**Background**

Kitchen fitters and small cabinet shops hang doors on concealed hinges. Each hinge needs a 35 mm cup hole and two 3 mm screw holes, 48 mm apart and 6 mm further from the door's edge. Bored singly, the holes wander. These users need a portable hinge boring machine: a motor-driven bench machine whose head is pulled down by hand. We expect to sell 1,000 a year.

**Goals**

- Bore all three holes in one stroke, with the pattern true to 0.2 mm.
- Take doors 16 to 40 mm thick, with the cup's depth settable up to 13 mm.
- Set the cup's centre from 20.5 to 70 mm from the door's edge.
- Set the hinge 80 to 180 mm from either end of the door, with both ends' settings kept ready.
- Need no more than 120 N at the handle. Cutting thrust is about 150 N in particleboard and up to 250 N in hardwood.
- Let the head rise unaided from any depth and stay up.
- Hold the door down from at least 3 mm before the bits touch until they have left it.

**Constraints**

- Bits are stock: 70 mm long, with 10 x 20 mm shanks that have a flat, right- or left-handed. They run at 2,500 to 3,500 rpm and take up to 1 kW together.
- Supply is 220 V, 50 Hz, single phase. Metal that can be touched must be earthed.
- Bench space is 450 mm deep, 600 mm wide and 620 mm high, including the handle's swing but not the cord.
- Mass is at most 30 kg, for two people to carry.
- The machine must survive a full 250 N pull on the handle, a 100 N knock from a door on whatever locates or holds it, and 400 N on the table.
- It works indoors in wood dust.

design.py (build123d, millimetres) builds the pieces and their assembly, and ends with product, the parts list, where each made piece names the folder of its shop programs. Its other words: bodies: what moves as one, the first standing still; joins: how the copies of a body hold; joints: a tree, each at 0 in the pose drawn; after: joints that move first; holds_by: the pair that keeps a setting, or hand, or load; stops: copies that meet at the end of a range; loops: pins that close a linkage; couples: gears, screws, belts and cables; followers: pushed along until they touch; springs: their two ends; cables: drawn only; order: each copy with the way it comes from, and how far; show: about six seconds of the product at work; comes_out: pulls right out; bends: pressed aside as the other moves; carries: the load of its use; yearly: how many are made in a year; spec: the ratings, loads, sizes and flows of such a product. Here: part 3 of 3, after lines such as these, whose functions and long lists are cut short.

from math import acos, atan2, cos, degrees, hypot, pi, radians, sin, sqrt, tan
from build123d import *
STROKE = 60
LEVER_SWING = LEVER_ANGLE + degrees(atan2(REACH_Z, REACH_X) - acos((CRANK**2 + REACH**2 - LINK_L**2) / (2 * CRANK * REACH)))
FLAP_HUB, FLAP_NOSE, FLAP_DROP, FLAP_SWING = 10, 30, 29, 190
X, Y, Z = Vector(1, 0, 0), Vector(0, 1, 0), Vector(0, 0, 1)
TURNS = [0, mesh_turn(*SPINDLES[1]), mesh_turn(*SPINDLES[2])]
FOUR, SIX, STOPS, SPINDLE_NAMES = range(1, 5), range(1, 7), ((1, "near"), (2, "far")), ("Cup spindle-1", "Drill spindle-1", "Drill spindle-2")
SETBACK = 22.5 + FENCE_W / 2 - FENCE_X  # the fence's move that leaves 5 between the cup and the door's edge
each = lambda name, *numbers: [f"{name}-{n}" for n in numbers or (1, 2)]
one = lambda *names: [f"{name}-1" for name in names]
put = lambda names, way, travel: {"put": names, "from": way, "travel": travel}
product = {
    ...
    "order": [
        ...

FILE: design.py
        {"group": "head", "steps": [
            {"put": one("Gear case")}, put(each("Dowel"), Z, 15), put(["@near"], Z, 100), put(["@far"], Z, 100), put(["@cup"], Z, 110),
            *[put([f"Bearing inner ring-{n}", f"Bearing outer ring-{n}"], Z, 30) for n in (4, 5, 6)], put(each("Circlip", 1, 2, 3), Z, 25), put(["Key-4"], X, 10),
            put(one("Head cover"), Z, 30), put(each("Case screw"), Z, 80), put(one("Spindle hub"), Z, 65), put(one("Hub set screw"), X, 45), put(one("Spider"), Z, 55),
            put(one("Bracket"), -X, 50), put(each("Bracket screw"), Z, 85), put(one("Grease nipple"), Y, 15), put(one("Relief valve"), -X, 15)]},
        put(["@head"], -Z, 55), put(one("Collar screw"), -X, 40),
        {"put": one("Cup cutter"), "path": [[0, 0, -25], [-120, 0, 0]]}, {"put": ["Drill-1"], "path": [[0, 0, -25], [0, -120, 0]]}, {"put": ["Drill-2"], "path": [[0, 0, -25], [0, 120, 0]]},

        *[put(each("Bit set screw", 2 * n + 1, 2 * n + 2), [cos(radians(turn)), sin(radians(turn)), 0], 20) for n, turn in enumerate(TURNS)],
        {"group": "plunger", "steps": [
            {"put": one("Barrel")}, put(one("Pad spring"), -Z, 90), put(one("Ram"), -Z, 80), put(one("Barrel guide"), -Z, 80), put(one("Net sleeve"), -Z, 130), put(one("Pad"), -Z, 20),
            put(["Large washer-2"], -Z, 25), put(one("Pad screw"), -Z, 35)]},

        put(["@plunger"], -X, 80), put(one("Large washer"), Z, 10), put(one("Barrel screw"), Z, 20),
        *[step for n, way in ((1, -Y), (2, Y)) for step in (
            put([f"Pivot bush-{n + 4}"], way, 20), put([f"Link-{n}"], way, 20), put([f"Link washer-{n}"], way, 20), put([f"Link screw-{n}"], way, 30),
            {"put": [f"Link nut-{n}"], "path": [-16 * way, -40 * X]},
            put([f"Pivot bush-{n}", f"Pivot bush-{n + 2}"], way, 20), put([f"Lever arm-{n}"], way, 30), put([f"Knee nut-{n}"], -Z, 50), put([f"Arm screw-{n}", f"Knee screw-{n}"], way, 25),
            *([put(one("Grip bar"), Y, 30), put(one("Grip sleeve"), Y, 190)] if n == 1 else []))],
        put(["Grip nut-1"], -Y, 20), put(["Grip nut-2"], Y, 20),
        put(one("Depth screw"), Z, 120), put(one("Depth wing nut"), Z, 90), put(one("Jam nut"), Z, 40), put(one("Depth knob"), Z, 30),
        *[{"put": [name], "path": [-100 * Z, 40 * X]} for name in each("Limit nut")],
        *[{"group": f"{side} stop", "steps": [
            {"put": [f"Stop slider-{n}"]}, put([f"Stop bolt-{n}"], -Z, 45), put([f"Stop knob-{n}"], Z, 25), put([f"Flap bush-{n}"], -Y, 15), put([f"Stop flap-{n}"], -Y, 15),
            put([f"Wave washer-{n}"], -Y, 10), put([f"Flap washer-{n}"], -Y, 10), put([f"Flap screw-{n}"], -Y, 25)]} for n, side in STOPS],

        {"group": "fence", "steps": [
            {"put": one("Fence")}, put(one("Scale"), -X, 10), put(["Fence bolt-1"], -Y, 50), put(["Fence bolt-2"], Y, 50), put(each("Fence spacer"), -Z, 40)]},
        {"put": ["@fence"], "path": [[0, 0, 36], [0, 0, 1]]}, put(each("Fence washer"), -Z, 20), put(each("Fence wing nut"), -Z, 20),
        put(["@near stop"], -Y, 140), put(["@far stop"], Y, 100), put(one("Plug"), Z, 30),
    ],
    "show": [
        {"move": {"fence": SETBACK, "far flap": FLAP_SWING}, "seconds": 1}, {"move": {"switch": 22}, "seconds": 0.3},
        {"move": {"cup spindle": 720}, "seconds": 0.7, "steady": True}, {"move": {"cup spindle": 2880, "lever": LEVER_SWING}, "seconds": 2, "steady": True},
        {"move": {"cup spindle": 4320, "lever": 0}, "seconds": 1.5, "steady": True}, {"move": {"switch": 0}, "seconds": 0.3},
    ],
    "carries": [{"on": one("Table"), "newtons": 400}],
    "spec": {
        "volts": 220, "watts": 1100,
        "work": [{"drive": "lever", "by": "arm", "out": "plunge", "travel": STROKE, "newtons": 150}],
        "loads": [{"joint": "lever", "newtons": 250}, {"joint": "cup spindle", "newton_metres": 3.6},  # a hand's full push; the motor's rated torque
                  {"on": "Pad-1", "newtons": 100, "way": X}, {"on": "Stop flap-1", "newtons": 100, "way": Y}],  # a door's knock
    },
}
